**Background**

We overhaul crane and press equipment in rail-served workshops and build our own handling gear. Framed loads now go from bay to bay by forklift and are then jacked up to each bench. We need an electric rail transfer cart with a scissor lift, driven by one operator walking beside it.

**Goals**

- Carry and lift 3,000 kg in frames up to 1.5 x 1.0 m, centred within 100 mm of the middle of their support. Proof lift at 120%.
- Load support at most 1,000 mm above the rail when lowered and at least 1,700 mm when raised, with a full lift within 45 s.
- Hold back stacks 1.0 m high at one end.
- Travel at 20 m/min or more, loaded, on level track.
- Last 50,000 rated lifts in ten years.
- Loss of power stops the cart and holds the platform. A broken supply line must not drop it.
- Without power, one person lowers the platform from beside the cart. Fitters can secure it mechanically before working below.

**Constraints**

- Track: 15 kg/m rails, 1,200 mm between heads, flush with the floor, with flange grooves 25 mm deep.
- Supply: 36 V AC across the two rails, 100 A steady, 160 A peak. The frame stays insulated from both.
- At most 2,300 mm long, 1,750 mm wide and 2,600 kg. It travels through a 2.4 m door.
- 40 mm clear above the rail, except for parts that work on the rails.
- Indoors, 5 to 40 °C, grinding dust; switchgear to IP54.
- Lift safety to EN 1570-1.
- 30 carts a year, at a works cost of €20,000 or less.
- Our shop welds, machines, cuts and forms sheet, grinds and paints. Outside suppliers cast, forge, mould, extrude, heat-treat and plate.

---

**What 3 t asks of the cart**

I allow 2,300 kg for the cart. Loaded, it weighs 5,300 kg, or 52 kN: 13 kN a wheel. A stiff frame on uneven track can stand on two diagonal wheels, 26 kN each. A load 100 mm off to one side adds 29.4 kN x 0.1 / 1.25 = 2.4 kN to that side's rail. Wherever the load lies lengthwise, one wheel can carry no more than its whole side, 28.4 kN, so each wheel is sized for 30 kN.

The lift raises the load, about 610 kg of platform and the equivalent of 150 kg of arms: 3,760 kg, or 36.9 kN.

**Getting a metre of lift under a low platform**

| Option | At the brief's limits | Verdict |
|---|---|---|
| One scissor stage | 1,701 mm between an arm's pins; fits the length | Chosen |
| Two stages | With the same arms at 5 degrees, a second stage adds 148 mm: 866 + 148 = 1,014 mm lowered. Shorter arms would bring the platform's supports closer together | Too high or less steady; twice the arms |
| One stage, pushed by two electric screws | 74 kN a screw at the lowest point, in grinding dust | Nuts wear; dearer |

The arms swing from 5 to 45 degrees. Rise is 1,701 x (sin 45° - sin 5°) = 1,055 mm. The load support goes from 866 to 1,921 mm above the rail.

**Where the cylinders push**

A cylinder lying flat and pushing the rollers has almost no leverage at 5 degrees. It gains 1,701 x sin 5° = 148 mm per radian while the platform gains 1,695, so the pair would need 36.9 x 1,695 / 148 = 423 kN.

I set two cylinders between the arm frames instead. They gain 426 mm per radian there and need 147 kN together, 74 kN each. A 90 mm bore has 6,362 mm², which gives 116 bar, or about 125 with friction. The 120% lift needs about 145 bar, and the relief valve opens at 160.

At full speed the 7.5 l/min pump would lift in 36 s, but draw 108 A with the relief valve open. Its inverter therefore holds it to nine tenths: 108 x 0.9 = 97 A. The 6.75 l/min move both rods at 8.8 mm/s, and their 354 mm of travel takes 40 s. I'll measure that current, and slow the pump further, within the 45 s, if it still passes 100 A.

**Arms, pins and the welds that tire first**

The arms are 130 x 60 x 10 box in S355. Inner and outer arms pass 42 mm apart, and 30 mm at the doublers. A 100 mm square beam takes the rods' thrust across the inner frame. A 114 mm tube carries the cylinders' feet on the outer frame.

Each 40 mm cylinder pin bends under 37 kN x 26.5 mm = 0.98 kNm. Over 6,283 mm³ that is 156 MPa before allowing for the grease hole, so the pins are 42CrMo4, hardened where bronze bushes run. Fatigue at that hole must be worked out before release.

The arm wall beside the thrust beam's weld should tire first. I estimate 63,000 rated lifts, still to be tested. The beam's ends are therefore bevelled 8 mm, filled, covered by a fillet and ground at the toes. Even so, 63,000 / 50,000 = 1.26 in life is only 1.08 in stress, and EN 1993-1-9 advises 1.15 to 1.35 where a crack could drop a load.

**Keeping the platform up, and getting it down**

- The pump's check valve holds the load. A valve in each cylinder port shuts at 6 l/min, against 3.75 in normal use.
- A red knob in the post end's beam pulls a spring-shut valve through a rod. Oil leaves through the usual flow regulator, so the platform sinks at 40 mm/s at most, and only while the knob is held.
- Two struts swing up behind the lower roller axles and hold the arms at 40 degrees. Their lever and lock are outside the lift.

**Two live rails under one steel cart**

Every wheel is live, and the two sides differ by 36 V. Each bearing housing therefore hangs under a 4 mm laminate plate, with laminate bushes round its bolts and two laminate dowels to locate it. A plain shaft between the driven wheels would short the rails, so its two gear couplings have nylon sleeves.

Four sprung brass shoes collect the current. Motors for 36 V would avoid a transformer, but they are special and draw heavy current. A 5 kVA transformer to 230 V allows stock three-phase motors, which serves the cost aim. Each motor starts on its inverter's ramp. I estimate 77 A in a rated lift and 140 A peak.

**Travel**

One 1.1 kW brake motor with a 53:1 reducer drives both wheels at the post end. Two motors would add a second gearbox and inverter.

- Speed: 1,400 / 53 x π x 0.3 m = 24.9 m/min.
- Needed: 2% rolling resistance of 52 kN x 0.15 m = 156 Nm.
- Available: 7.5 Nm x 53 x 0.92 = 366 Nm.

Each wheel runs between two spherical roller bearings, at about 15 kN each from weight alone. The axle's 65 mm seat then sees 15 kN x 87.5 mm = 1.31 kNm, or 49 MPa before allowing for the keyseat and for side force on the flange; a sum with both is still owed.

**Holding the load**

Two tubes 610 mm apart carry the frames, with round studs against sliding and a stop plate at the open end. At the other end two posts reach 1,147 mm above the tubes. A 0.2 g stop puts 2.9 kN on each; at the tip that is 3.7 kNm, or 43 MPa at the foot.

**Pieces, materials and processes at 30 carts a year**

| Family | Material | Process and what it asks |
|---|---|---|
| Chassis, platform, fences | S235, some S355 | Stock sections sawn, plates laser cut, welded in jigs |
| Arm frames | S355 | Sawn and milled; bosses bored in line after welding |
| Wheels | 42CrMo4 | Sand cast with draft, turned, quenched and tempered |
| Bearing housings | Ductile iron | Sand cast; seats and foot milled |
| Wheel axles, pins, rollers | 42CrMo4 | Turned and ground |
| Bushes | Phosphor bronze | Turned, pressed in |
| Insulators | Phenolic laminate | Sawn, drilled or turned |
| Control box | DC01, mostly 2 mm | Laser cut, folded, welded |

At 120 wheels a year, forging dies would not pay. Sawn stock needs no tooling. Gear motor, cylinders, power pack, bearings and switchgear are bought.

**Leads and hoses**

Leads of 25 mm² run from the shoes to a fused main switch in the side box; the far pair cross the cart in conduits. The feed hose lies still. Two 800 mm hoses roll along the floor plate as the cylinders' feet move.

**Assembly and service**

1. Weld the frames, machine pads and bores, paint.
2. Hang the prop, collectors, wheel units, drive, transformer and box from below.
3. Set in the power pack, then the scissor, cylinders and platform.
4. Fit the fences, lay leads and hoses, fill, bleed and proof test.

The fixed pivots, cylinder eyes and centre pins have grease nipples. The lift's rollers run on maintenance-free bushes. Sliding back the coupling sleeves frees the drive.

**Check against the brief**

| Target | Verdict |
|---|---|
| 3,000 kg; 120% proof | Not yet shown: about 145 of 160 bar, with friction and platform weight estimated. Pressure to be measured, structure to be tested |
| Frames 1.5 x 1.0 m | Met: 1,790 mm between stop plate and posts, on a platform 1,300 mm wide |
| Load centre within 100 mm | Met: at full height it stays 148 mm inside the upper rollers |
| Support ≤ 1,000 and ≥ 1,700 mm | Met: 866 (873 over the studs) and 1,921 |
| Lift ≤ 45 s | Met: 40 s by pump flow |
| Stack 1.0 m | Met: 1,147 mm |
| Travel ≥ 20 m/min | Met: 24.9 |
| One operator walking beside | Planned with a hold-to-run hand control, which isn't in the model yet; to be chosen and tried |
| 50,000 lifts | Missed on margin: the estimated 63,000 is too few for a weld that could drop the load (step 3 below). To be tested |
| Power loss, broken line | Provided by brake, check and burst valves; to be tested |
| Manual lowering, mechanical hold | Provided; to be tested |
| Track | Met: 5 mm flange play a side; flange 20 mm high. The tread overhangs the rail head, so the floor beside it must not stand higher |
| 100 A steady, 160 A peak | To be tested; estimates 77 in a rated lift, 97 with the relief valve open, and 140 peak |
| Frame insulated | Provided; to be tested |
| 2,300 x 1,750 mm | Met: 2,070 x 1,565, over the hand control's holder |
| 2.4 m door | Met: about 2,100 mm at the highest position that frees travel |
| 40 mm clear | Met: 50 mm, under the gear motor's flange |
| ≤ 2,600 kg | 2,300 estimated; to be weighed |
| 5 to 40 °C, dust, IP54 | Gasketed box without vents; heat and sealing to be tested |
| EN 1570-1 | Missed |
| €20,000 | Not costed; parts and shop hours, with the three changes below, are to be priced before release. Served by stock sections, stock motors and one travel drive |

The EN 1570-1 shortfall is real. The platform passes posts and columns at 25 mm, enough for fingers, but not at the 100 mm asked for hands. There is no trip bar, and the open end has no fence. The side bars leave 136 mm between them, which an arm can pass. Near the lowest position some gaps inside the lift close to 9 mm. Hold-to-run control reduces the risk but does not replace guarding.

At full height the platform overhangs its upper rollers by 647 mm, so a white band painted on each side edge, 100 mm either way from the middle of the tubes, marks where the load's centre must lie.

The model that follows has none of the changes below yet, and all three hold up its release:

1. Fit a trip bar round the platform's underside that stops it sinking, and test it at the posts too. Its switches, and their lead from the moving platform, are to be worked out.
2. Close the lift all round with a bellows from platform to deck, and the side bars with mesh. Folded height and mesh size are to be worked out; fitters lose some access.
3. Thicken the arm wall at the thrust beam, by a new fatigue sum. This adds weight.

design.py (build123d, millimetres) builds the pieces and their assembly, and ends with product, the parts list, where each made piece names the folder of its shop programs. Its other words: bodies: what moves as one, the first standing still; joins: how the copies of a body hold; joints: a tree, each at 0 in the pose drawn; stops: copies that meet at the end of a range; loops: pins that close a linkage; couples: gears, screws, belts and cables; rolls: how it runs on the floor; springs: their two ends; cables: drawn only; order: each copy with the way it comes from, and how far; show: about six seconds of the product at work; along: threaded on before the wire is fixed; carries: the load of its use; yearly: how many are made in a year; spec: the ratings, loads, sizes and flows of such a product; drives: what moves each axis; tools: tool points with their payload; unit: two parts of one bought reducer or screw. Part 1 of 5:

FILE: design.py
"""Rail transfer cart with a single-stage hydraulic scissor lift, 3 t, fed at 36 V from its two rails."""
import math
from collections import namedtuple

from build123d import *

X, Y, Z = Vector(1, 0, 0), Vector(0, 1, 0), Vector(0, 0, 1)
BOTTOM = (Align.CENTER, Align.CENTER, Align.MIN)
TOP = (Align.CENTER, Align.CENTER, Align.MAX)
SIDES = (-1, 1)  # near and far, or open end and post end
CORNERS = [(end, side) for end in SIDES for side in SIDES]
Drill = namedtuple("Drill", "at along d depth tapped reamed", defaults=(False, False))


def hollow(w, h, wall):
    return {"type": "box", "w": w, "h": h, "wall": wall, "r": 1.5 * wall}


def channel(w, h, wall):
    return {"type": "channel", "w": w, "h": h, "wall": wall}


def angle(w, h, wall):
    return {"type": "angle", "w": w, "h": h, "wall": wall}


def flat(w, h):
    return {"type": "rect", "w": w, "h": h}


def pipe(d, wall):
    return {"type": "tube", "d": d, "wall": wall}


def rod(d):
    return {"type": "round", "d": d}


# ---------------------------------------------------------------- Chassis
RAIL_Z = 20
CART_W = 1500
END_X = 975  # backs of the end beams
DECK_Z = RAIL_Z + 400
BEAM = channel(140, 60, 10)
BEAM_Y = CART_W / 2 - BEAM["h"]
WEB_Y = BEAM_Y + BEAM["wall"]
UNDER_Z = DECK_Z - BEAM["w"]
BEAM_Z = DECK_Z - BEAM["w"] / 2
SILL, SILL_Y = hollow(80, 80, 10), 525  # inner long beams under the tracks
BAY_W = 2 * SILL_Y - SILL["h"]
SILL_OUT, SILL_TOP = SILL_Y + SILL["h"] / 2, UNDER_Z + SILL["w"]
WIDE_MEMBER, WIDE_MEMBER_X = hollow(40, 120, 6), -420  # the base tube slides over it at a finger's gap
NARROW_MEMBER, NARROW_MEMBER_X = hollow(80, 60, 6), 245
PIVOT_BEAM = hollow(80, 120, 10)
DECK_T, END_STRIP = 10, flat(20, 10)
DECK_HOLE, GROMMET_HOLE = (945, -675), 12  # way for the station sensor's lead
FLOOR_Z, FLOOR_T = UNDER_Z + 12, 10
FLOOR_FROM, FLOOR_TO = WIDE_MEMBER_X + WIDE_MEMBER["h"] / 2, NARROW_MEMBER_X - NARROW_MEMBER["h"] / 2
FLOOR_X = (FLOOR_FROM + FLOOR_TO) / 2
SHELF_W, SHELF_T = 230, 10  # under the power pack
TRACK, BASE_RAIL = channel(100, 50, 10), angle(100, 50, 10)
TRACK_END, TRACK_MOUTH = END_X - END_STRIP["w"], -325  # the rollers drop in at the mouth
TRACK_MID, RAIL_MID = (TRACK_MOUTH - TRACK_END) / 2, (TRACK_MOUTH + TRACK_END) / 2
HOOK_X, HOOK_T = 570, 12
EYE_BLOCK, EYE_BLOCK_L, EYE_SHANK = flat(40, 25), 40, 20.5  # lashing eyes; the cart is slung by its hook plates
EYE_Y, EYE_INNER_Y = 400, 130  # the pair at the post end stands on the pivot beam
HOLDER_X, HOLDER_Z, HOLDER_W, HOLDER_OUT, HOLDER_H, HOLDER_T, HOLDER_FOOT = -325, 330, 260, 110, 45, 4, 32
HOLDER_SCREW_X = HOLDER_W / 2 + HOLDER_FOOT - 9
STOP_X, SOCKET_X, STOP_Z, LEGEND, LEGEND_T = 430, 335, 335, 60, 2
PANEL_HOLE = 22.5  # IEC 60947-5-1 buttons and lamps, for panels of 1 to 6 mm
STOP_HOLE, LEGEND_SCREWS = 32, [(s * 21, s * 21) for s in SIDES]  # the stop button is held by its plate and passes the web with its nut
BEACON_X, BEACON_Y, STUD_D = 590, 720, 10

# ---------------------------------------------------------------- Fences
FENCE, STILE, FENCE_BAR = hollow(25, 25, 3), flat(25, 25), rod(18)
BARS, BAR_PITCH = 12, 154
FENCE_L, FENCE_H, FENCE_LOW = (BARS + 1) * BAR_PITCH, 835, DECK_Z + 20  # between the centres of the frame's tubes
FENCE_Y, FENCE_Z = (CART_W - FENCE["h"]) / 2, FENCE_LOW + FENCE_H / 2
FENCE_BOLTS = (-360, 0, 360)
POST_OUT = CART_W / 2 - FENCE["h"]
POST, POST_H = hollow(50, 50, 8), 865
COLUMN, COLUMN_H, COLUMN_X = hollow(120, 60, 8), 1035, 995
COLUMN_Y = POST_OUT - COLUMN["w"] / 2
CAP_T, CAP_LAND = 4, 2
CROSS_RAIL, CROSS_RAIL_Z = hollow(100, 50, 6), 700
CROSS_RAIL_X = COLUMN_X + (COLUMN["h"] - CROSS_RAIL["h"]) / 2  # flush with the columns' outer faces

# ---------------------------------------------------------------- Wheels and bearings
WHEELBASE, TREAD_D = 1550, 300
FLANGE_D = TREAD_D + 2 * RAIL_Z
GAUGE = 1200  # between the heads of 15 kg/m rails
WHEEL_W, WHEEL_FLANGE, FLANGE_PLAY = 90, 25, 5
WHEEL_Y = GAUGE / 2 - FLANGE_PLAY - WHEEL_FLANGE + WHEEL_W / 2
AXLE_X, AXLE_Z = WHEELBASE / 2, FLANGE_D / 2
RIM_BORE, HUB_D, WEB_T, WHEEL_DRAFT = 236, 110, 30, 4
WEB_HOLE, WEB_HOLE_R = 20, 87
SEAT_D, COLLAR_D, COLLAR_W, LAND_D = 65, 75, 8, 62
PRESS = 0.07  # interference of pressed seats
WHEEL_KEY = (18, 11, 70, 7)  # DIN 6885 A: width, height, length, depth in the shaft
BEARING_BORE, BEARING_D, BEARING_W = 55, 100, 25  # spherical roller bearing 22211
BEARING_FIT = 0.02  # m5 journal
SEAL_D, SEAL_W = 85, 10  # shaft seal 62 x 85 x 10
HOUSING_OFF, HOUSING_W, HOUSING_D = 85, 60, 160  # one housing on each side of a wheel
FOOT_L, FOOT_TOP, FOOT_T, FOOT_BOLT_X, FOOT_HOLE, SPOT_D = 270, 86, 32, 108, 22, 42
SPOT_Y = FOOT_TOP - FOOT_T + 2
CAST_DRAFT = 1.5
SEAT_FLOOR = -10  # shoulder of the bearing, from the housing's middle
SHOULDER = HOUSING_OFF + SEAT_FLOOR
AXLE_END = SHOULDER + BEARING_W + 7
CAP_D, CAP_FLANGE, CAP_BOSS, CAP_CROWN, CAP_ROOM, CAP_PCD = 144, 8, (100, 17), (60, 20), 88, 122
BEARING_FLOAT = 0.3  # the cap seats on its flange, with sealant, and leaves the outer ring this play
CAP_SPIGOT = HOUSING_W / 2 - SEAT_FLOOR - BEARING_W - BEARING_FLOAT
CAP_SCREWS = [(CAP_PCD / 2 * math.cos(math.radians(a)), CAP_PCD / 2 * math.sin(math.radians(a))) for a in (45, 135, 225, 315)]
CAP_SEAL = (62, 8)  # shaft seal 45 x 62 x 8
CAP_NIPPLE = (11, 3, 6.5)  # DIN 3405 A flush nipple in the middle of each closed cap: across flats, height, thread
PAD, PAD_STOCK = flat(70, 20), 5  # all pads are faced to one plane on the welded chassis
PAD_BOLT_Y, PAD_HOLE = 720, 13.5  # M12 bolts through the side beam's flange set the outer pads, which are then welded
PAD_BOLT_OFF = PAD_BOLT_Y - WHEEL_Y - HOUSING_OFF
INSULATOR, INSULATOR_L = flat(PAD["w"], 4), FOOT_L + 10  # it stands out all round the foot
DOWEL_D, DOWEL_L, DOWEL_X, DOWEL_DEPTH, DOWEL_PLAY = 20, 32, 60, 14, 0.06  # two laminate dowels locate each housing and take braking and flange blows
SLEEVE_FLANGE, SLEEVE_L, SLEEVE_BORE = (40, 4), 33, 16.5  # insulating bush round each housing bolt
HOUSING_WASHER, HOUSING_SPRING = (17, 40, 6), (17, 39, 4, 0.15)  # DIN 7349, and DIN 6796 with the rise that is left at 45 kN (120 Nm); the bush's flange bears 51 MPa
CIRCLIPS = {55: (52, 2, 66), 45: (42.5, 1.75, 55), 40: (37.5, 1.75, 50), 25: (23.9, 1.2, 34)}  # DIN 471: groove, thickness, outside
GROOVE_PLAY = {2: 0.15, 1.75: 0.1, 1.2: 0.1}

# ---------------------------------------------------------------- Travel drive
RATIO, MOTOR_RPM, MOTOR_WATTS = 53, 1400, 1100
SHAFT_D, SHAFT_HALF, STUB_D, STUB_L, COUPLING_GAP = 45, 260, 40, 55, 4
SHAFT_KEY, STUB_KEY = (14, 9, 100, 5.5), (12, 8, 45, 5)  # DIN 6885 A
DRIVEN_END = WHEEL_Y - SHAFT_HALF - COUPLING_GAP
QUILL_HALF, QUILL_D = 90, 65
DRIVE_PAD, DRIVE_PAD_STOCK, DRIVE_BOLTS, DRIVE_FOOT_T = (180, 240, 12), 3, (140, 190), 14
DRIVE_FOOT_Z = UNDER_Z - DRIVE_PAD[2] - AXLE_Z
MOTOR_FACE, MOTOR_L, BRAKE_L, COWL_L = 150, 220, 50, 105  # IEC frame 90, B5 flange 200
MOTOR_BOX_X, MOTOR_BOX_Y = -MOTOR_FACE - 85, -130  # the face of the terminal box, which carries the inverter
TRAVEL_INVERTER, PUMP_INVERTER = (220, 150, 110), (235, 165, 115)  # sealed, cooled by their own fins: length, width, height
INVERTER_FIN, INVERTER_GLAND, INVERTER_GLAND_OFF = 25, (22, 18), 35

# ---------------------------------------------------------------- Collectors and sweepers
COLLECTOR_X, RAIL_Y = 515, 625
BRUSH_HANGER, BRUSH_HANGER_L = angle(80, 80, 8), 230
BRUSH_HOLDER, BRUSH_HOLDER_L, BRUSH_HOLDER_Z = flat(50, 50), 200, RAIL_Z + 50
BRUSH_BOLTS, TERMINAL_Z, GUIDE_Z = (220, 250), 195, 95
PLUNGER_BORE, PLUNGER_BORE_L, PLUNGER_L, PLUNGER_PLAY = 25, 100, 83, 0.2
SHOE, SHOE_L, SHOE_SCREW_X = flat(40, 16), 115, 41
SHOE_SCREWS, SHOE_TERMINAL = [(SHOE_SCREW_X, 0), (-22, 0)], (-SHOE_SCREW_X, 0)  # X points to the wheel; the pigtail's lug lies on the bare brass at the other end
SHOE_SPRING = (8.4, 18, 2, 0.1)  # DIN 6796 washer on that lug
SHOE_RAMP, SHOE_RAMP_L = 15, 32  # degrees to the rail; each ramp rises further than the shoe can drop
SHOE_RAMP_H = SHOE_RAMP_L * math.tan(math.radians(SHOE_RAMP))
TERMINAL_WASHER, TERMINAL_NUTS, TERMINAL_SPRING = (10.5, 30, 2.5), (5, 8.4), (10.5, 23, 2.5, 0.1)  # the lugs lie between two nuts, under a DIN 6796 washer
CABLE_LUG, PIGTAIL_TURN = (20, 3, 10, 35), 45  # for 25 mm2: palm, thickness, barrel and reach
CARRIER_L, CARRIER_X, CARRIER_T = 80, 10, 6
PLUNGER_Z = RAIL_Z + SHOE["h"] + CARRIER_T
SHOE_DROP, SHOE_RISE, GUIDE_D, GUIDE_SLOT = 8, 12, 6, (7, 5)  # travel on an uneven rail; the guide screw, and width and depth of its slot
SPRING_D, SPRING_WIRE, SPRING_COILS, SPRING_FREE = 22, 2.2, 7, 62
SPRING_L = BRUSH_HOLDER_Z + PLUNGER_BORE_L - PLUNGER_Z - PLUNGER_L + 0.9
SWEEPER, SWEEPER_Y, SWEEPER_LOW, SWEEPER_L = channel(60, 30, 5), 630, 75, 315
SWEEPER_BOLTS, BLADE_BOLT_Z = (310, 370), 142
BLADE, BLADE_LOW, BLADE_L, BLADE_BEVEL = flat(49.5, 20), RAIL_Z + 10, 140, 30

# ---------------------------------------------------------------- Scissor
ARM = hollow(130, 60, 10)
PIN_U, PIN_V = 850, 35  # end pins, along and across the arm from its centre pin
ARM_MITRE, ARM_CAP, ARM_CAP_LAND = 845, (84, 48, 6), 7
ARM_L, ARM_SKEW = 2 * math.hypot(PIN_U, PIN_V), math.degrees(math.atan2(PIN_V, PIN_U))
ANGLE, ANGLE_LOW, ANGLE_HIGH = 25.5, 5, 45  # of the line through an arm's pins
# Gaps after EN 1570-1: the arms and their cheeks pass each other at ARM_GAP, and pass tracks, guides, sensors, cylinders and power pack at FINGER_GAP or more.
# Rollers, forks and rest pads close further, and so do the lowered scissor's gaps to the platform's beams and the base tube.
FINGER_GAP, ARM_GAP, CHEEK_T = 25, 30, 12
OUTER_Y = SILL_OUT - TRACK["h"] - FINGER_GAP - ARM["h"] / 2
INNER_Y = OUTER_Y - ARM["h"] - CHEEK_T - ARM_GAP
ROLLER_D, ROLLER_W = 75, 28  # 5 of play between the flanges of the rolled track
PIVOT_H = TRACK["wall"] + ROLLER_D / 2
PIVOT_X, PIVOT_Z = 830, SILL_TOP + PIVOT_H
SPAN, RISE = ARM_L * math.cos(math.radians(ANGLE)), ARM_L * math.sin(math.radians(ANGLE))
CENTRE = Vector(PIVOT_X - SPAN / 2, 0, PIVOT_Z + RISE / 2)
PIN_D, CENTRE_PIN_D, RUNNING = 40, 60, 0.1  # pressing closes a bronze bush by 0.05; the rest is its running play
BOSS_D, CENTRE_BOSS_D, BOSS_L, WELD_GAP = 70, 90, 68, 0.2
BUSH_D, BUSH_L, CENTRE_BUSH_D, BUSH_FLANGE, BUSH_FLANGE_T = 50, 28, 70, 12, 2
ROLLER_BORE, ROLLER_BUSH_L, ROLLER_BUSH_FLANGE, ROLLER_FIT = 44, 26, 53, 0.04  # ISO 3547 flanged bush on an f7 journal; no grease gun reaches the rollers
END_PLAY, SHIM_T = 0.5, 2  # DIN 988 shims, 0 to 4 as fitted, take up the scatter between two welded frames
SHIM, CENTRE_SHIM = (PIN_D + 0.2, 50, SHIM_T), (CENTRE_PIN_D + 0.2, 75, SHIM_T)
EYE_W = BOSS_L + 2 * BUSH_FLANGE_T  # of a bushed boss, and of a cylinder's eye
FORK = EYE_W + 2 * (END_PLAY + SHIM_T)  # between two lugs, which are welded on a mandrel through both forks of an axis
INNER_BOSS_OUT = OUTER_Y - INNER_Y - FORK / 2
LUG_T, LUG_R, LUG_BASE, LUG_HOLE = 12, 40, 90, 40.2
KEEPER, KEEPER_OFF, KEEPER_PITCH = (70, 25, 6), 27, 44  # DIN 15058 axle holder
KEEPER_SLOT = KEEPER[2] + 0.4
PIN_HALF = FORK / 2 + LUG_T
PIN_NOSE, PIN_TAIL = 2, 13
HEAD_D, HEAD_T = 80, 10
SPIGOT_D, SPIGOT_FIT, SPIGOT_DRAW = 55, 0.03, 1  # the centre pin's seat in the inner arm; an end plate draws its shoulder tight
END_PLATE_T, END_BOLT_R, GREASE_GROOVE = 10, 14, (5, 1)
GREASE_D, GREASE_OUTLET, NIPPLE_D, NIPPLE_THREAD = 9, 4, 10, 10  # DIN 71412 nipples M10 x 1
ROLLER_SHOULDER, CLIP_LAND = 51, 6
ROLLER_WASHER = (PIN_D, 60, 3.5)  # hardened thrust washer LS 4060; it takes the roller's side thrust to the circlip
NECK_D, NECK_L, TAIL_D, TAIL_L = 36, 62, 24, 15  # on the upper axles, over the outer arm; the tail runs in the guide channel and keeps the platform from lifting off
ROLLER_OFF = ROLLER_SHOULDER + END_PLAY + BUSH_FLANGE_T
WASHER_OFF = ROLLER_OFF + ROLLER_W + END_PLAY
CLIP_OFF = WASHER_OFF + ROLLER_WASHER[2]
THRUST_BEAM, THRUST_BEAM_U = hollow(100, 100, 12), 100
THRUST_BEAM_BEVEL = 8  # single bevel of 45 degrees at each end, filled and covered by a 10 mm fillet with ground toes: a throat of 12
CENTRE_SEAT_BEVEL = 8  # round the centre boss in both walls of an arm, filled up to the end of the boss: a throat of 10
CROSS_TUBE, CROSS_TUBE_AT = pipe(76.1, 8), (715, 15)
# With 3 t each end of the base tube carries 74 kN and 6.3 kNm: 73 MPa of shear at most in a weld as thick as its wall.
BASE_TUBE, BASE_TUBE_BEVEL = pipe(114.3, 12), 10  # ISO 9692-1 single bevel of 45 degrees with a root face of 2, welded through to the cheek
# The cheek's nose stands past the arm's end; it is welded to the roller axle, which takes the base tube's bending into the arm.
CHEEK_R, CHEEK_L, CHEEK_H, CHEEK_HOLE = 62, 260, 92, BOSS_D + WELD_GAP  # doubler between the base tube and an outer arm, with 10 mm fillets along the arm and round the axle's free side
ROD_EYE, BASE_EYE = (255, 105), (-750, -85)  # in the frames of the inner and the outer arms
BASE_LUG_L = math.hypot(BASE_EYE[0] + PIN_U, BASE_EYE[1] + PIN_V)
BASE_LUG_TURN = math.degrees(math.atan2(BASE_EYE[1] + PIN_V, BASE_EYE[0] + PIN_U))
ROD_LUG_R = 42
REST_PAD, REST_PAD_H = flat(40, 40), 160  # the lowered outer arms lie on these with their upper ends
REST_X, REST_Y = PIVOT_X - (PIVOT_BEAM["h"] + REST_PAD["h"]) / 2, (BAY_W - REST_PAD["w"]) / 2
LOW, REST_TILT = math.radians(ANGLE_LOW), math.radians(ANGLE_LOW - ARM_SKEW)
REST_Z = PIVOT_Z + ARM_L / 2 * math.sin(LOW) + (REST_X - PIVOT_X + ARM_L / 2 * math.cos(LOW)) * math.tan(REST_TILT) - ARM["w"] / 2 / math.cos(REST_TILT)


def roller_x(degrees):
    """Place of the rollers, with the arms at that angle."""
    return PIVOT_X - ARM_L * math.cos(math.radians(degrees))


def cylinder_length(degrees):
    """From eye to eye, with the arms at that angle."""
    a, b = math.hypot(*ROD_EYE), math.hypot(*BASE_EYE)
    between = 2 * math.radians(degrees - ARM_SKEW) + math.atan2(ROD_EYE[1], ROD_EYE[0]) + math.atan2(-BASE_EYE[1], -BASE_EYE[0])
    return math.sqrt(a * a + b * b - 2 * a * b * math.cos(between))


# ---------------------------------------------------------------- Maintenance prop
# Two struts on one tube swing up behind the lower roller axles. Their lever and its lock lie under the open end's beam, outside the lift.
# With 3 t left on the platform each strut takes 22 kN; it buckles at 85 kN, and its pin bends with 115 MPa.
PROP_X, PROP_Z, PROPPED = -925, SILL_TOP - SILL["w"] / 2, 40  # its pins in the sills, and the angle of the propped arms
PROP_L = math.hypot(roller_x(PROPPED) - PROP_X, PIVOT_Z - PROP_Z)
PROP_UP = math.degrees(math.atan2(PIVOT_Z - PROP_Z, roller_x(PROPPED) - PROP_X))
PROP_T, PROP_W, PROP_TIP_W, PROP_GAP, SADDLE_R = 12, 64, 50, 2, 36
PROP_OUT = BAY_W / 2 - PROP_GAP
PROP_TUBE, PROP_TUBE_AT, PROP_TUBE_HOLE, PROP_BELLY = pipe(33.7, 4), (60, -20), 34, 48  # the tube lies a finger's gap under the base tube
PROP_PIN_D, PROP_PIN_HEAD, PROP_PIN_PLAY = 25, (32, 5), 0.2
PROP_GRIP = PROP_T + PROP_GAP + SILL["h"] + END_PLAY
LEVER_Y, LEVER_T, LEVER_W, LEVER_DOWN, THUMB_H, THUMB_W = 150, 10, 36, 200, 80, (28, 10)  # a push of 45 N on its foot raises the struts
PROP_BRACKET, PROP_BRACKET_H = flat(40, 20), 50
LOCK_AT, LOCK_D, LOCK_HOLE, LOCK_STROKE, LOCK_GAP = (-80, -70), 8, 8.5, 10, 3  # index plunger, from the prop's pins; it holds the prop stowed or raised

# ---------------------------------------------------------------- Hydraulics
# With 3 t each cylinder pushes 74 kN at the bottom (116 bar, 125 with friction) and 52 kN half way up.
BORE, ROD_D, BARREL_D, GLAND_D, EYE_D, PISTON_PLAY = 90, 50, 105, 110, 70, 0.06
CYLINDER_Y = INNER_Y - ARM["h"] / 2 - FINGER_GAP - GLAND_D / 2
CLOSED, DRAWN, OPEN = (cylinder_length(a) for a in (ANGLE_LOW, ANGLE, ANGLE_HIGH))
BARREL_FROM, BORE_FROM, PISTON_L, GLAND_L = 48, 58, 40, 46
BORE_TO = BORE_FROM + PISTON_L + OPEN - CLOSED
SPARE_STROKE = 360 - (OPEN - CLOSED)  # is left when the arms lie on their pads
PORT_X, PORT_OUT, G38, VALVE_L = 72, 63, 16.66, 42  # G3/8 ports
ELBOW_Z, ELBOW_L, ELBOW_TURN = 32, 28, 30  # swivel elbow on each burst valve, turned down from the barrel's axis
WORKING_BAR, RELIEF_BAR, LITRES_A_MINUTE = 140, 160, 7.5  # the flow regulator passes as much on the way down, whatever the load: 40 mm/s at most at the platform
PUMP_PACE = 0.9  # set at the pump's inverter, which keeps the supply under 100 A when the relief valve opens
BURST_LITRES = 1.6 * LITRES_A_MINUTE / 2  # each burst valve carries half of the flow; it shuts before the platform sinks at 63 mm/s
PACK_X, PACK_Y, PACK_AXIS, MANIFOLD_L, TANK_L, PACK_FOOT = 420, -50, 105, 70, 280, (226, 36, 10)  # midway between the inner arms
MANIFOLD_W, MANIFOLD_H = 110, PACK_AXIS + 55
PACK_FEET, PACK_BOLT_X = (-50, MANIFOLD_L / 2, MANIFOLD_L + TANK_L + PACK_FOOT[1] / 2), 98  # under motor, manifold and tank
PUMP_BOX, PUMP_BOX_AT = (70, 96, 80), (-100, -130)  # the motor's terminal box
PUMP_INVERTER_AT, INVERTER_SEAT, INVERTER_SCREWS = (94, -160, 140), (180, 160, 12), (150, 140)  # on a plate opposite that box
TEE, TEE_X, TEE_PITCH, NIPPLE_L = (40, 80, 40), -280, 30, 15  # on the floor plate
BRANCH_D, BRANCH_L, FERRULE_L = 12, 800, 45  # EN 857 1SC hose DN 6, 225 bar, least bend radius 75

# ---------------------------------------------------------------- Emergency lowering
# A rod leads from a spring-shut pull valve in the manifold to a knob in the channel of the post end's beam, outside the lift.
# The valve bypasses the solenoid and drains through the same regulator, so the platform sinks at its usual speed, and only while the knob is pulled.
RELEASE_Z, RELEASE_STROKE, RELEASE_BOSS = 335, 4, (24, 18)  # on the cart's middle line; diameter and length of the valve's boss
STEM_D, STEM_OUT, STEM_COLLAR, STEM_PLAY = 13, 14, (17, 3), 0.1
RELEASE_D, RELEASE_THREAD, RELEASE_NUT, RELEASE_HOLE = 8, 10, 4, 12  # the rod is screwed so far into stem and knob, and locked by a thin nut at each
RELEASE_BUSH = (RELEASE_D + 0.5, RELEASE_HOLE + 0.05, BEAM["wall"], 16, 2)  # bore, seat, length, flange and its thickness; loose, so that the rod can't bind
KNOB_D, KNOB_H, KNOB_THREAD, KNOB_X = 32, 29, 14, END_X + 27  # ball knob DIN 319; pulled, it still lies within the beam's flanges
STEM_X = PACK_X + MANIFOLD_W / 2 + RELEASE_BOSS[1] + STEM_OUT
RELEASE_L = KNOB_X - STEM_X + 2 * RELEASE_THREAD

# ---------------------------------------------------------------- Platform and cradle
PLATFORM_FROM, PLATFORM_TO, PLATFORM_W = -1020, 940, 1300  # it passes posts, columns and cross rail at 25 or more, as EN 1570-1 asks for fingers
EDGE = hollow(120, 60, 8)
JOIST, HEAD_BEAM, PLATE_T = hollow(100, 60, 8), hollow(100, 100, 10), 10
PLATFORM_X, PLATFORM_L = (PLATFORM_FROM + PLATFORM_TO) / 2, PLATFORM_TO - PLATFORM_FROM
PLATFORM_IN = PLATFORM_W - 2 * EDGE["h"]
JOIST_Z = PIVOT_Z + RISE + PIVOT_H  # underside of the joists
PLATFORM_Z = JOIST_Z + JOIST["w"] + PLATE_T
STAND_X, STAND_PITCH = -60, 740
STANDS = [STAND_X + k * STAND_PITCH for k in (-1, 0, 1)]
SHORT_STRINGER_L = STANDS[0] - JOIST["h"] / 2 - PLATFORM_FROM - EDGE["h"]
STRINGER_Y = 435  # over the upper rollers
UPPER_TRACK, UPPER_TRACK_FROM, UPPER_TRACK_L = flat(130, 10), -895, 575
GUIDE, GUIDE_L, GUIDE_MITRE = flat(60, 6), 460, 25
GUIDE_CHANNEL, GUIDE_CHANNEL_L = channel(40, 20, 5), 540  # behind the guide plate; the tails stay in it at full height
GUIDE_Y = OUTER_Y + ARM["h"] / 2 + FINGER_GAP + GUIDE_CHANNEL["h"]  # the guide comes down beside the outer arm
UPPER_TRACK_Y = GUIDE_Y + GUIDE["h"] - UPPER_TRACK["w"] / 2
CRADLE, CRADLE_Y, CRADLE_H = pipe(76.1, 8), 305, 135
CRADLE_STUD, CRADLE_STUDS, CRADLE_STUD_FIRST, CRADLE_STUD_PITCH = (10, 10, 16, 6.5), 15, -900, 112  # round heads along each tube, against sliding: shank, length, head, height
STAND, STAND_H = pipe(60.3, 5), 106
STOP_T, STOP_LAP, HORN_R, HORN_H, SADDLE_H = 10, 60, 65, 260, 75
MAST_X, MAST_W, MAST_H, MAST_RIM, MAST_WEB_T = 830, 120, 1260, flat(8, 80), 12
PLINTH, PLINTH_L = hollow(60, 160, 8), 1260
PLINTH_CHEEK, PLINTH_CHEEK_X, PLINTH_CHEEK_T = (310, 220, 70), 930, 10  # length at the foot and at the top, height
CRADLE_L = MAST_X - MAST_W / 2 - PLATFORM_FROM
FLAG, FLAG_L = flat(30, 20), 55
MAGNET, MAGNET_DOWN = (30, 10, 5), 35  # on the flag, flush with the platform's side: diameter, thickness, counterbore; and how far under the edge
LOAD_X, LOAD_FRAME, LOAD_WALL, LOAD_FLANGE = -144, (1380, 960, 205), 12, 40
LOAD_WHEEL, LOAD_WHEELS, LOAD_PITCH, LOAD_FIRST, BEARER = (480, 440, 140, 24), 7, 190, -700, (150, 40, 70)

# ---------------------------------------------------------------- Control box and electrics
BOX_W, BOX_D, BOX_LOW, BOX_FACE, SHEET, BOX_LIP = 735, 200, RAIL_Z + 55, -705, 2, 24
BOX_HANGER, BOX_HANGER_L, BOX_HANGER_X = flat(50, 10), 230, 390
BOX_TOP, ROOF_T = UNDER_Z - BOX_HANGER["h"], 3
BOX_H = BOX_TOP - ROOF_T - BOX_LOW - SHEET
BOX_Z, BOX_Y = BOX_LOW + SHEET + BOX_H / 2, BOX_FACE + BOX_D / 2
GASKET_T, GASKET_GAP, BOX_STRIP = 4, 2.8, 16  # the box is closed to IP54: doors and back squeeze foam strip by 30 %
BOX_BACK = BOX_FACE + BOX_D + GASKET_GAP
BOX_BOLT_Y, BOX_HANGER_OFF = 70, -10
DOOR_W, DOOR_H, DOOR_SEAM, DOOR_LAP, MULLION = 345, 165, 3, 8, 44
DOOR_LIP = (24, DOOR_H - 2 * DOOR_LAP)  # behind the button door's edge; the locked latch door shuts over it
HINGE_X, HINGE_OUT, HINGE_Z, HINGE_L, HINGE_PIN = DOOR_SEAM / 2 + DOOR_W + 5, GASKET_GAP + 5, 52, 20, 4
HINGE_PLAY = 1.5  # along the pin, for the paint and the scatter between two welded hinges
BUTTON_X, BUTTON_PITCH, BUTTON_Z = -275, 58, 180
BUTTONS = [BUTTON_X + k * BUTTON_PITCH for k in range(4)]
LATCH_X, LATCH_HOLE = 45, 16
LIP_SCREWS = [(s * (BOX_W / 2 - BOX_LIP + BOX_STRIP / 2), t * 70) for s, t in CORNERS]
STRIP_SCREWS, STRIP_Z = (-240, -80, 80, 240), (BOX_H - BOX_STRIP) / 2
BACK_SCREWS = LIP_SCREWS + [(x, t * STRIP_Z) for t in SIDES for x in STRIP_SCREWS]
ISOLATOR_Y, ISOLATOR_PLATE, ISOLATOR_PITCH, ISOLATOR_SHAFT, ISOLATOR_HOLE = -590, (66, 66, 8), 50, 8, 12  # the main switch's handle on the box's end wall
SHAFT_SOCKET = 20  # depth of that shaft in the switch
DIN_Z, DIN_L, DIN_SCREWS = 196, 670, (-325, 325)  # EN 60715 rail 35 x 7.5
GLAND_Z, GLAND_PLATE, GLAND_PITCH, GLAND_SEAL, GLAND_BOSS = 108, (676, 34, 12), 92, 8, 10  # its foam strip runs all round, and a boss at each screw sets the squeeze
GLAND_SCREWS = [(k - 3.5) * GLAND_PITCH for k in range(8)]
GLAND_WINDOW, GLAND_WINDOWS = (70, 16), [s * k * GLAND_PITCH for s in SIDES for k in (1, 2, 3)]  # in the box's back, between the screws
DEVICES = {  # place along the rail, width, height, depth
    "fuse": (-250, 130, 90, 110), "breaker": (-140, 72, 85, 70), "main": (-72, 45, 80, 90), "supply": (-12, 53, 90, 56),
    "radio": (80, 105, 90, 60), "safety": (160, 23, 99, 110), "terminals": (259, 110, 60, 48)}
GLANDS = {  # place in the gland plate and diameter of each lead
    "near left": (-302, 10), "far left": (-286, 10), "far right": (-270, 10), "near right": (-254, 10), "primary 1": (-211, 12), "primary 2": (-193, 12),
    "secondary": (-158, 11), "pump": (-84, 11), "motor": (-66, 9), "aerial": (62, 5), "far beacon": (73, 5), "low limit": (84, 5), "high limit": (95, 5),
    "pump control": (107, 5), "motor control": (120, 5), "stop": (160, 5),
    "earth": (209, 6), "valve": (248, 5), "station": (262, 5), "near beacon": (276, 5), "socket": (300, 7)}
TRAY_AT, TRAY_W, TRAY_L, TRAY_LOW, TRAY_T, TRAY_EAR, TRAY_R = (-90, 60), 390, 280, 80, 5, 55, 6
TRAY_BOLTS, TRANSFORMER_BOLTS = (TRAY_W + 2 * TRAY_EAR - 32, 200), (300, 140)
SENSOR, SENSOR_PLUG, SENSOR_PITCH, SENSOR_SINK = (75, 40, 40), (15, 25), 50, 6  # the screws' heads are sunk in the case
STATION_AT = (-(PLATFORM_W + SENSOR[1]) / 2 - FINGER_GAP, 1085)  # the magnet passes the middle of its face at 25, of 60 that it sees; bare steel doesn't switch it
SENSOR_PLATE, SENSOR_PLATE_L, SENSOR_PLATE_UP = flat(40, 12), 150, 55  # welded to the column; its middle lies this far over the sensor's
SLIDE_T, SLIDE_FROM, SLIDE_TO, SLIDE_TRAVEL, SLIDE_BOLTS = 8, -40, 150, 20, (80, 110)  # carries the sensor; its slot sets the station's height, 20 either way
SLIDE_WASHER = (8.4, 16, 1.6)  # ISO 7089
SENSOR_X = COLUMN_X - COLUMN["h"] / 2 - SENSOR_PLATE["h"] - SLIDE_T - SENSOR[2] / 2
LIMIT_Y, LIMIT_WAY_Z = BASE_RAIL["wall"] - SILL_OUT, 400  # the low limit sits inside the near base rail
LOW_LIMIT = (-130, 435)  # sees the outer arm's side at 25, of 40 that are assured, in about the platform's last 90 mm down, and frees the travel
LIMIT_WAY_X = LOW_LIMIT[0] + SENSOR[0] / 2 + SENSOR_PLUG[1] + 22
HIGH_LIMIT = (-366, 394)  # flush with the inside of the near track's web; sees the roller axle's end at 3.5 mm and stops the pump 8 mm early
TOP_SENSOR = (18, 45, 24, 4)  # thread, length, and flats and height of its collar
AERIAL_AT, AERIAL = (-330, -230), (28, 12, 10, 75)  # under the floor plate: foot and its height, stub and its reach
EARTH_D, EARTH_L, EARTH_FLANGE, EARTH_LUG = 6, 12, (7.5, 0.8), (12, 1, 5, 17)  # ISO 13918 stud; the lug's ring, thickness, barrel and reach
BOX_EARTH, DOOR_EARTH, FRAME_EARTH = (20, -660), (300, 125), (150, -400)
CONDUIT, CONDUIT_L, CONDUIT_Y, CONDUIT_X = pipe(32, 2), 640, 60, (-440, NARROW_MEMBER_X)
CONDUIT_BUSH = (24, 28.05, 15, 32, 3)  # bore, seat, length, flange and its thickness
CONDUIT_Z = UNDER_Z - CONDUIT["d"] / 2

# ---------------------------------------------------------------- Standard fasteners
HEX_HEADS = {6: (10, 4), 8: (13, 5.3), 10: (16, 6.4), 12: (18, 7.5), 16: (24, 10)}  # ISO 4017: across flats, height
LOCK_NUTS = {6: (10, 5.2, 7), 8: (13, 6.8, 9.2)}  # ISO 7040: across flats, height of the hexagon and of the collar
SOCKET_HEADS = {5: (8.5, 4), 6: (10, 5), 8: (13, 6)}  # ISO 4762: head, key
CLEAR = {5: 5.5, 6: 6.6, 8: 9, 10: 11}
TAPPING_D, TAPPING_PILOT = 4.8, 3.8


# ================================================================ Modelling helpers
def profile(section):
    """A stock section, about the X axis: w along Y, h along Z."""
    kind, wall = section["type"], section.get("wall")
    with BuildSketch(Plane.YZ) as sketch:
        if kind in ("round", "tube"):
            Circle(section["d"] / 2)
            if wall:
                Circle(section["d"] / 2 - wall, mode=Mode.SUBTRACT)
        elif kind == "rect":
            Rectangle(section["w"], section["h"])
        elif kind == "box":
            RectangleRounded(section["w"], section["h"], section["r"])
            RectangleRounded(section["w"] - 2 * wall, section["h"] - 2 * wall, section["r"] - wall, mode=Mode.SUBTRACT)
        else:
            back = (Align.CENTER, Align.MIN) if kind == "channel" else (Align.MIN, Align.MIN)
            Rectangle(section["w"], section["h"], align=back)
            with Locations((0 if kind == "channel" else wall, wall)):
                Rectangle(section["w"] - 2 * wall * (kind == "channel"), section["h"], align=back, mode=Mode.SUBTRACT)
    return sketch.sketch


def drill(holes):
    """Drills the part in hand."""
    for hole in holes:
        with Locations(Plane(hole.at, z_dir=hole.along)):
            Cylinder(hole.d / 2, hole.depth, align=BOTTOM, mode=Mode.SUBTRACT)


def through(points, d, t, tapped=False):
    """Holes through a plate that lies on z = 0."""
    return [Drill((x, y, t), (0, 0, -1), d, t, tapped) for x, y in points]


def grid(dx, dy, x=0, y=0):
    return [(x + i * dx / 2, y + j * dy / 2) for i, j in CORNERS]


Bar = namedtuple("Bar", "section length holes mitres bevels", defaults=((), (0, 0), (0, 0)))


def sawn(bar):
    """A length of stock along X about its middle, its ends mitred across w or bevelled across h, and drilled."""
    with BuildPart() as part:
        extrude(profile(bar.section), bar.length / 2 + 100, both=True)
        for end, mitre, bevel in zip(SIDES, bar.mitres, bar.bevels):
            slope = Vector(1, -math.tan(math.radians(mitre)), -math.tan(math.radians(bevel)))
            split(bisect_by=Plane((end * bar.length / 2, 0, 0), z_dir=slope * -end))
        drill(bar.holes)
    return part.part


def plate(length, width, t, holes=(), corner=2):
    """A cut rectangle on z = 0."""
    with BuildPart() as part:
        with BuildSketch():
            RectangleRounded(length, width, corner)
        extrude(amount=t)
        drill(holes)
    return part.part


def outline(corners):
    """A polygon on XY; a third number rounds that corner."""
    with BuildSketch() as sketch:
        with BuildLine():
            Polyline(*[c[:2] for c in corners], close=True)
        make_face()
        for c in corners:
            if len(c) > 2:
                fillet(sketch.vertices().sort_by_distance((c[0], c[1], 0))[0], c[2])
    return sketch.sketch


def half_section(corners):
    """Radius and height of each corner of a piece that is turned about Z."""
    return Plane.XZ * outline(corners)


def ring(bore, d, t):
    with BuildPart() as part:
        Cylinder(d / 2, t, align=BOTTOM)
        Hole(bore / 2)
    return part.part


def keyseat(key, d, z):
    """Mills the pocket for a key on the +Y side of a shaft along Z."""
    width, _, length, depth = key
    with BuildSketch(Plane((0, d / 2 - depth, z), x_dir=Z, z_dir=Y)) as slot:
        SlotOverall(length, width)
    extrude(slot.sketch, depth + 1, mode=Mode.SUBTRACT)


def keyway_top(key, d):
    return d / 2 - key[3] + key[1] + 0.4


def keyway(key, d, length):
    """Cuts a bore along Z with its keyway on the +Y side."""
    Cylinder(d / 2, length, mode=Mode.SUBTRACT)
    Box(key[0], keyway_top(key, d), length, align=(Align.CENTER, Align.MIN, Align.CENTER), mode=Mode.SUBTRACT)


def groove_width(d):
    return CIRCLIPS[d][1] + GROOVE_PLAY[CIRCLIPS[d][1]]


def circlip_groove(d, z, way=1):
    """Turns the groove whose flank at z faces the part that the clip holds."""
    with BuildSketch(Plane.XY.offset(z)) as groove:
        Circle(d / 2 + 1)
        Circle(CIRCLIPS[d][0] / 2, mode=Mode.SUBTRACT)
    extrude(groove.sketch, way * groove_width(d), mode=Mode.SUBTRACT)


def bush_section(bore, d, length, flange_d, flange_t, lead=0.8):
    """A flanged bush: the flange stands on z = 0, the body points down."""
    r, big = bore / 2, d / 2
    return [(r + 0.5, flange_t), (flange_d / 2, flange_t), (flange_d / 2, 0), (big, 0), (big, lead - length), (big - lead, -length),
            (r + 0.5, -length), (r, 0.5 - length), (r, flange_t - 0.5)]


def sleeve_section(bore, d, low, high, lead=1):
    r, big = bore / 2, d / 2
    return [(r + lead, high), (big - lead, high), (big, high - lead), (big, low + lead), (big - lead, low), (r + lead, low), (r, low + lead), (r, high - lead)]


def turned(corners, holes=()):
    with BuildPart() as part:
        revolve(half_section(corners), Axis.Z)
        drill(holes)
    return part.part


# ================================================================ Chassis
FLANGE_HOLES = [Drill((x, -BEAM["w"] / 2, y - BEAM_Y), (0, 1, 0), d, BEAM["wall"], tapped) for x, y, d, tapped in
                [(BEACON_X, BEACON_Y, STUD_D, True)] + [(e * AXLE_X + s * FOOT_BOLT_X, PAD_BOLT_Y, PAD_HOLE, False) for e, s in CORNERS]]
FAR_BEAM = Bar(BEAM, 2 * END_X, FLANGE_HOLES)
NEAR_BEAM = Bar(BEAM, 2 * END_X, FLANGE_HOLES + through([(SOCKET_X, STOP_Z - BEAM_Z)], PANEL_HOLE, BEAM["wall"]) + through([(STOP_X, STOP_Z - BEAM_Z)], STOP_HOLE, BEAM["wall"])
                + through([(HOLDER_X + s * HOLDER_SCREW_X, HOLDER_Z - BEAM_Z) for s in SIDES] + [(STOP_X + x, STOP_Z - BEAM_Z + y) for x, y in LEGEND_SCREWS], 6, BEAM["wall"], True))
LIMIT_HOLES = (through([(RAIL_MID - LOW_LIMIT[0] + s * SENSOR_PITCH / 2, LOW_LIMIT[1] - SILL_TOP) for s in SIDES], 5, BASE_RAIL["wall"], True)
               + through([(RAIL_MID - LIMIT_WAY_X, LIMIT_WAY_Z - SILL_TOP)], GROMMET_HOLE, BASE_RAIL["wall"]))
TRACK_HOLES = through([(TRACK_MID - HIGH_LIMIT[0], HIGH_LIMIT[1] - SILL_TOP - TRACK["w"] / 2)], TOP_SENSOR[0], TRACK["wall"], True)  # both tracks are drilled alike
STUD_XS = [CRADLE_STUD_FIRST + k * CRADLE_STUD_PITCH for k in range(CRADLE_STUDS)]
STUD_HOLES = [Drill((x - PLATFORM_FROM - CRADLE_L / 2, 0, CRADLE["d"] / 2), (0, 0, -1), CRADLE_STUD[0] + WELD_GAP, CRADLE_STUD[1]) for x in STUD_XS]
DOWELS = [(s * DOWEL_X, 0) for s in SIDES]
FOOT_HOLES = [(s * FOOT_BOLT_X, 0) for s in SIDES]
END_BEAM = Bar(BEAM, CART_W, through([(s * SWEEPER_Y, z - BEAM_Z) for s in SIDES for z in SWEEPER_BOLTS], 10, BEAM["wall"], True)
               + through([(0, RELEASE_Z - BEAM_Z)], RELEASE_HOLE, BEAM["wall"]))  # both are drilled alike


def bar_holes(section, points, d, tapped=False, reamed=False):
    """Holes through the thickness of a flat bar."""
    return [Drill((x, y, section["h"] / 2), (0, 0, -1), d, section["h"], tapped, reamed) for x, y in points]


def tapped_bar(section, length, points, d):
    return Bar(section, length, bar_holes(section, points, d, tapped=True))


def fence_post(section, height, off):
    """An upright with tapped holes for a fence in its -Y wall."""
    return Bar(section, height, [Drill((FENCE_Z + z - DECK_Z - height / 2, -section["w"] / 2, off), (0, 1, 0), 8, section["wall"], True) for z in FENCE_BOLTS])


PAD_BOLT_HOLES = bar_holes(PAD, [(s * FOOT_BOLT_X, PAD_BOLT_OFF) for s in SIDES], 12, tapped=True)  # the inner pads are drilled alike
PAD_SEAT_HOLES = bar_holes(PAD, FOOT_HOLES, 16, tapped=True) + bar_holes(PAD, DOWELS, DOWEL_D, reamed=True)
BARS_CUT = {  # every piece that is a sawn length of stock
    "near_beam": NEAR_BEAM, "far_beam": FAR_BEAM, "end_beam": END_BEAM,
    "sill": Bar(SILL, 2 * END_X, [Drill((PROP_X, 0, SILL["h"] / 2), (0, 0, -1), PROP_PIN_D, SILL["h"])]),
    "wide_member": Bar(WIDE_MEMBER, BAY_W),
    "narrow_member": Bar(NARROW_MEMBER, BAY_W),
    "pivot_beam": Bar(PIVOT_BEAM, BAY_W, bar_holes(PIVOT_BEAM, [(0, RELEASE_Z - UNDER_Z - PIVOT_BEAM["w"] / 2)], RELEASE_HOLE)),
    "end_strip": Bar(END_STRIP, 2 * SILL_OUT),
    "lower_track": Bar(TRACK, TRACK_MOUTH + TRACK_END, TRACK_HOLES),
    "near_base_rail": Bar(BASE_RAIL, TRACK_END - TRACK_MOUTH, LIMIT_HOLES),
    "far_base_rail": Bar(BASE_RAIL, TRACK_END - TRACK_MOUTH),
    "housing_pad": Bar(PAD, FOOT_L, PAD_BOLT_HOLES + PAD_SEAT_HOLES),
    "drive_pad": tapped_bar(flat(DRIVE_PAD[0], DRIVE_PAD[2]), DRIVE_PAD[1], grid(*reversed(DRIVE_BOLTS)), 10),
    "insulating_plate": Bar(INSULATOR, INSULATOR_L, bar_holes(INSULATOR, FOOT_HOLES, FOOT_HOLE) + bar_holes(INSULATOR, DOWELS, DOWEL_D + 0.5)),
    "box_hanger": tapped_bar(BOX_HANGER, BOX_HANGER_L, [(s * BOX_BOLT_Y - BOX_HANGER_OFF, 0) for s in SIDES], 8),
    "eye_block": tapped_bar(EYE_BLOCK, EYE_BLOCK_L, [(0, 0)], 12),
    "sensor_plate": tapped_bar(SENSOR_PLATE, SENSOR_PLATE_L, [(x - SENSOR_PLATE_UP, 0) for x in SLIDE_BOLTS], 8),
    "conduit": Bar(CONDUIT, CONDUIT_L),
    "rest_pad": Bar(REST_PAD, REST_PAD_H, bevels=(0, math.degrees(REST_TILT))),
    "prop_tube": Bar(PROP_TUBE, 2 * PROP_OUT),
    "prop_bracket": tapped_bar(PROP_BRACKET, PROP_BRACKET_H, [(PROP_Z + LOCK_AT[1] - UNDER_Z + PROP_BRACKET_H / 2, 0)], 16),
    "corner_post": fence_post(POST, POST_H, 0),
    "near_column": fence_post(COLUMN, COLUMN_H, COLUMN_X - FENCE_L / 2),
    "far_column": fence_post(COLUMN, COLUMN_H, FENCE_L / 2 - COLUMN_X),
    "cross_rail": Bar(CROSS_RAIL, 2 * COLUMN_Y - COLUMN["w"]),
    "fence_rail": Bar(FENCE, FENCE_L, mitres=(-45, 45)),
    "fence_stile": Bar(STILE, FENCE_H, [Drill((z, 0, FENCE["h"] / 2), (0, 0, -1), CLEAR[8], FENCE["h"]) for z in FENCE_BOLTS], (-45, 45)),
    "fence_bar": Bar(FENCE_BAR, FENCE_H - FENCE["w"]),
    "collector_hanger": Bar(BRUSH_HANGER, BRUSH_HANGER_L, through([(0, UNDER_Z - z) for z in BRUSH_BOLTS], 8, BRUSH_HANGER["wall"], True)),
    "collector_shoe": Bar(SHOE, SHOE_L, bar_holes(SHOE, SHOE_SCREWS, 6, tapped=True) + bar_holes(SHOE, [SHOE_TERMINAL], 8, tapped=True)),
    "sweeper_arm": Bar(SWEEPER, SWEEPER_L, [Drill((z - SWEEPER_LOW - SWEEPER_L / 2, 0, SWEEPER["wall"]), (0, 0, -1), CLEAR[10], SWEEPER["wall"]) for z in SWEEPER_BOLTS]
                       + [Drill((BLADE_BOLT_Z - SWEEPER_LOW - SWEEPER_L / 2, SWEEPER["w"] / 2, SWEEPER["h"] / 2), (0, -1, 0), CLEAR[8], SWEEPER["w"])]),
    "sweeper_blade": Bar(BLADE, BLADE_L, [Drill((BLADE_BOLT_Z - BLADE_LOW - BLADE_L / 2, BLADE["w"] / 2, 0), (0, -1, 0), 8.2, BLADE["w"])], bevels=(BLADE_BEVEL, 0)),
    "thrust_beam": Bar(THRUST_BEAM, 2 * INNER_Y - ARM["h"]),
    "cross_tube": Bar(CROSS_TUBE, 2 * INNER_Y - ARM["h"]),
    "base_tube": Bar(BASE_TUBE, 2 * OUTER_Y - ARM["h"] - 2 * CHEEK_T),
    "side_edge": Bar(EDGE, PLATFORM_L - EDGE["h"], bevels=(-45, 45)),  # the white band painted on each, 100 either way from the middle of the cradle tubes, is not drawn
    "end_edge": Bar(EDGE, PLATFORM_W - EDGE["h"], bevels=(-45, 45)),
    "head_beam": Bar(HEAD_BEAM, PLATFORM_IN),
    "joist": Bar(JOIST, PLATFORM_IN),
    "stringer": Bar(JOIST, STAND_PITCH - JOIST["h"]),
    "short_stringer": Bar(JOIST, SHORT_STRINGER_L),

    "upper_track": Bar(UPPER_TRACK, UPPER_TRACK_L),
    "guide_plate": Bar(GUIDE, GUIDE_L, mitres=(0, GUIDE_MITRE)),
    "guide_channel": Bar(GUIDE_CHANNEL, GUIDE_CHANNEL_L),
    "cradle_tube": Bar(CRADLE, CRADLE_L, STUD_HOLES),
    "plinth": Bar(PLINTH, PLINTH_L),
    "sensor_flag": tapped_bar(FLAG, FLAG_L, [(FLAG_L / 2 - MAGNET_DOWN, 0)], 5),
}


def make_near_beam():
    return sawn(BARS_CUT["near_beam"])


def make_far_beam():
    return sawn(BARS_CUT["far_beam"])


def make_end_beam():
    return sawn(BARS_CUT["end_beam"])


def make_sill():
    return sawn(BARS_CUT["sill"])


def make_wide_member():
    return sawn(BARS_CUT["wide_member"])


def make_narrow_member():
    return sawn(BARS_CUT["narrow_member"])


def make_pivot_beam():
    return sawn(BARS_CUT["pivot_beam"])


def make_end_strip():
    return sawn(BARS_CUT["end_strip"])


def make_lower_track():
    return sawn(BARS_CUT["lower_track"])


def make_near_base_rail():
    return sawn(BARS_CUT["near_base_rail"])


def make_far_base_rail():
    return sawn(BARS_CUT["far_base_rail"])


def make_housing_pad():
    return sawn(BARS_CUT["housing_pad"])


def make_drive_pad():
    return sawn(BARS_CUT["drive_pad"])


def make_insulating_plate():
    """With the bushes it parts each wheel, live at 36 V, from the frame."""
    return sawn(BARS_CUT["insulating_plate"])


def make_box_hanger():
    return sawn(BARS_CUT["box_hanger"])


def make_eye_block():
    return sawn(BARS_CUT["eye_block"])


def make_sensor_plate():
    return sawn(BARS_CUT["sensor_plate"])


def make_conduit():
    return sawn(BARS_CUT["conduit"])


def make_rest_pad():
    return sawn(BARS_CUT["rest_pad"])


def make_prop_tube():
    return sawn(BARS_CUT["prop_tube"])


def make_prop_bracket():
    return sawn(BARS_CUT["prop_bracket"])


def make_corner_post():
    return sawn(BARS_CUT["corner_post"])


def make_near_column():
    return sawn(BARS_CUT["near_column"])


def make_far_column():
    return sawn(BARS_CUT["far_column"])


def make_cross_rail():
    return sawn(BARS_CUT["cross_rail"])


def make_fence_rail():
    return sawn(BARS_CUT["fence_rail"])


def make_fence_stile():
    return sawn(BARS_CUT["fence_stile"])


def make_fence_bar():
    return sawn(BARS_CUT["fence_bar"])


def make_collector_hanger():
    return sawn(BARS_CUT["collector_hanger"])


def make_sweeper_arm():
    return sawn(BARS_CUT["sweeper_arm"])


def make_sweeper_blade():
    return sawn(BARS_CUT["sweeper_blade"])


def make_thrust_beam():
    with BuildPart() as part:
        add(sawn(BARS_CUT["thrust_beam"]))
        chamfer([edge for end in part.faces().filter_by(Axis.X) for edge in end.outer_wire().edges()], THRUST_BEAM_BEVEL)
    return part.part


def make_cross_tube():
    return sawn(BARS_CUT["cross_tube"])


def make_base_tube():
    with BuildPart() as part:
        add(sawn(BARS_CUT["base_tube"]))
        chamfer(part.edges().filter_by(GeomType.CIRCLE).group_by(SortBy.RADIUS)[-1], BASE_TUBE_BEVEL)
    return part.part


def make_side_edge():
    return sawn(BARS_CUT["side_edge"])


def make_end_edge():
    return sawn(BARS_CUT["end_edge"])


def make_head_beam():
    return sawn(BARS_CUT["head_beam"])


def make_joist():
    return sawn(BARS_CUT["joist"])


def make_stringer():
    return sawn(BARS_CUT["stringer"])


def make_short_stringer():
    return sawn(BARS_CUT["short_stringer"])


def make_upper_track():
    return sawn(BARS_CUT["upper_track"])


def make_guide_plate():
    return sawn(BARS_CUT["guide_plate"])


def make_guide_channel():
    return sawn(BARS_CUT["guide_channel"])


def make_cradle_tube():
    return sawn(BARS_CUT["cradle_tube"])


def make_plinth():
    return sawn(BARS_CUT["plinth"])


def make_sensor_flag():
    return sawn(BARS_CUT["sensor_flag"])


# ================================================================ Plates of the chassis
DECK_STRIP_W, DECK_STRIP_Y = BEAM_Y - SILL_OUT, (BEAM_Y + SILL_OUT) / 2
DECK_STRIP_HOLES = through([(DECK_HOLE[0], DECK_HOLE[1] + DECK_STRIP_Y)], GROMMET_HOLE, DECK_T)
FLOOR_HOLES = (through(grid(*TRAY_BOLTS, TRAY_AT[0] - FLOOR_X, TRAY_AT[1]), 10, FLOOR_T, True)
               + through([(AERIAL_AT[0] - FLOOR_X, AERIAL_AT[1])], STUD_D, FLOOR_T, True))
SHELF_HOLES = through([(s * PACK_BOLT_X, PACK_Y + y) for y in PACK_FEET for s in SIDES], 10, SHELF_T, True)


def make_deck_strip():
    return plate(2 * END_X, DECK_STRIP_W, DECK_T, DECK_STRIP_HOLES)


def make_floor_plate():
    return plate(FLOOR_TO - FLOOR_FROM, BAY_W, FLOOR_T, FLOOR_HOLES)


def make_pack_shelf():
    return plate(SHELF_W, BAY_W, SHELF_T, SHELF_HOLES)


def make_post_cap():
    return plate(POST["h"] - 2 * CAP_LAND, POST["w"] - 2 * CAP_LAND, CAP_T, corner=6)


def make_column_cap():
    return plate(COLUMN["h"] - 2 * CAP_LAND, COLUMN["w"] - 2 * CAP_LAND, CAP_T, corner=6)


def make_hook_plate():
    """Stiffens the side beam beside a wheel; a sling's eye hangs under its nose."""
    deep, high = BEAM["h"] - BEAM["wall"], BEAM["w"] - 2 * BEAM["wall"]
    with BuildPart() as part:
        extrude(outline([(0, 0), (deep, 0), (deep, 14, 3), (14, 14, 8), (14, 80, 10), (36, 80, 10), (36, 56, 6), (deep, 56, 6), (deep, high), (0, high)]), HOOK_T)
    return part.part
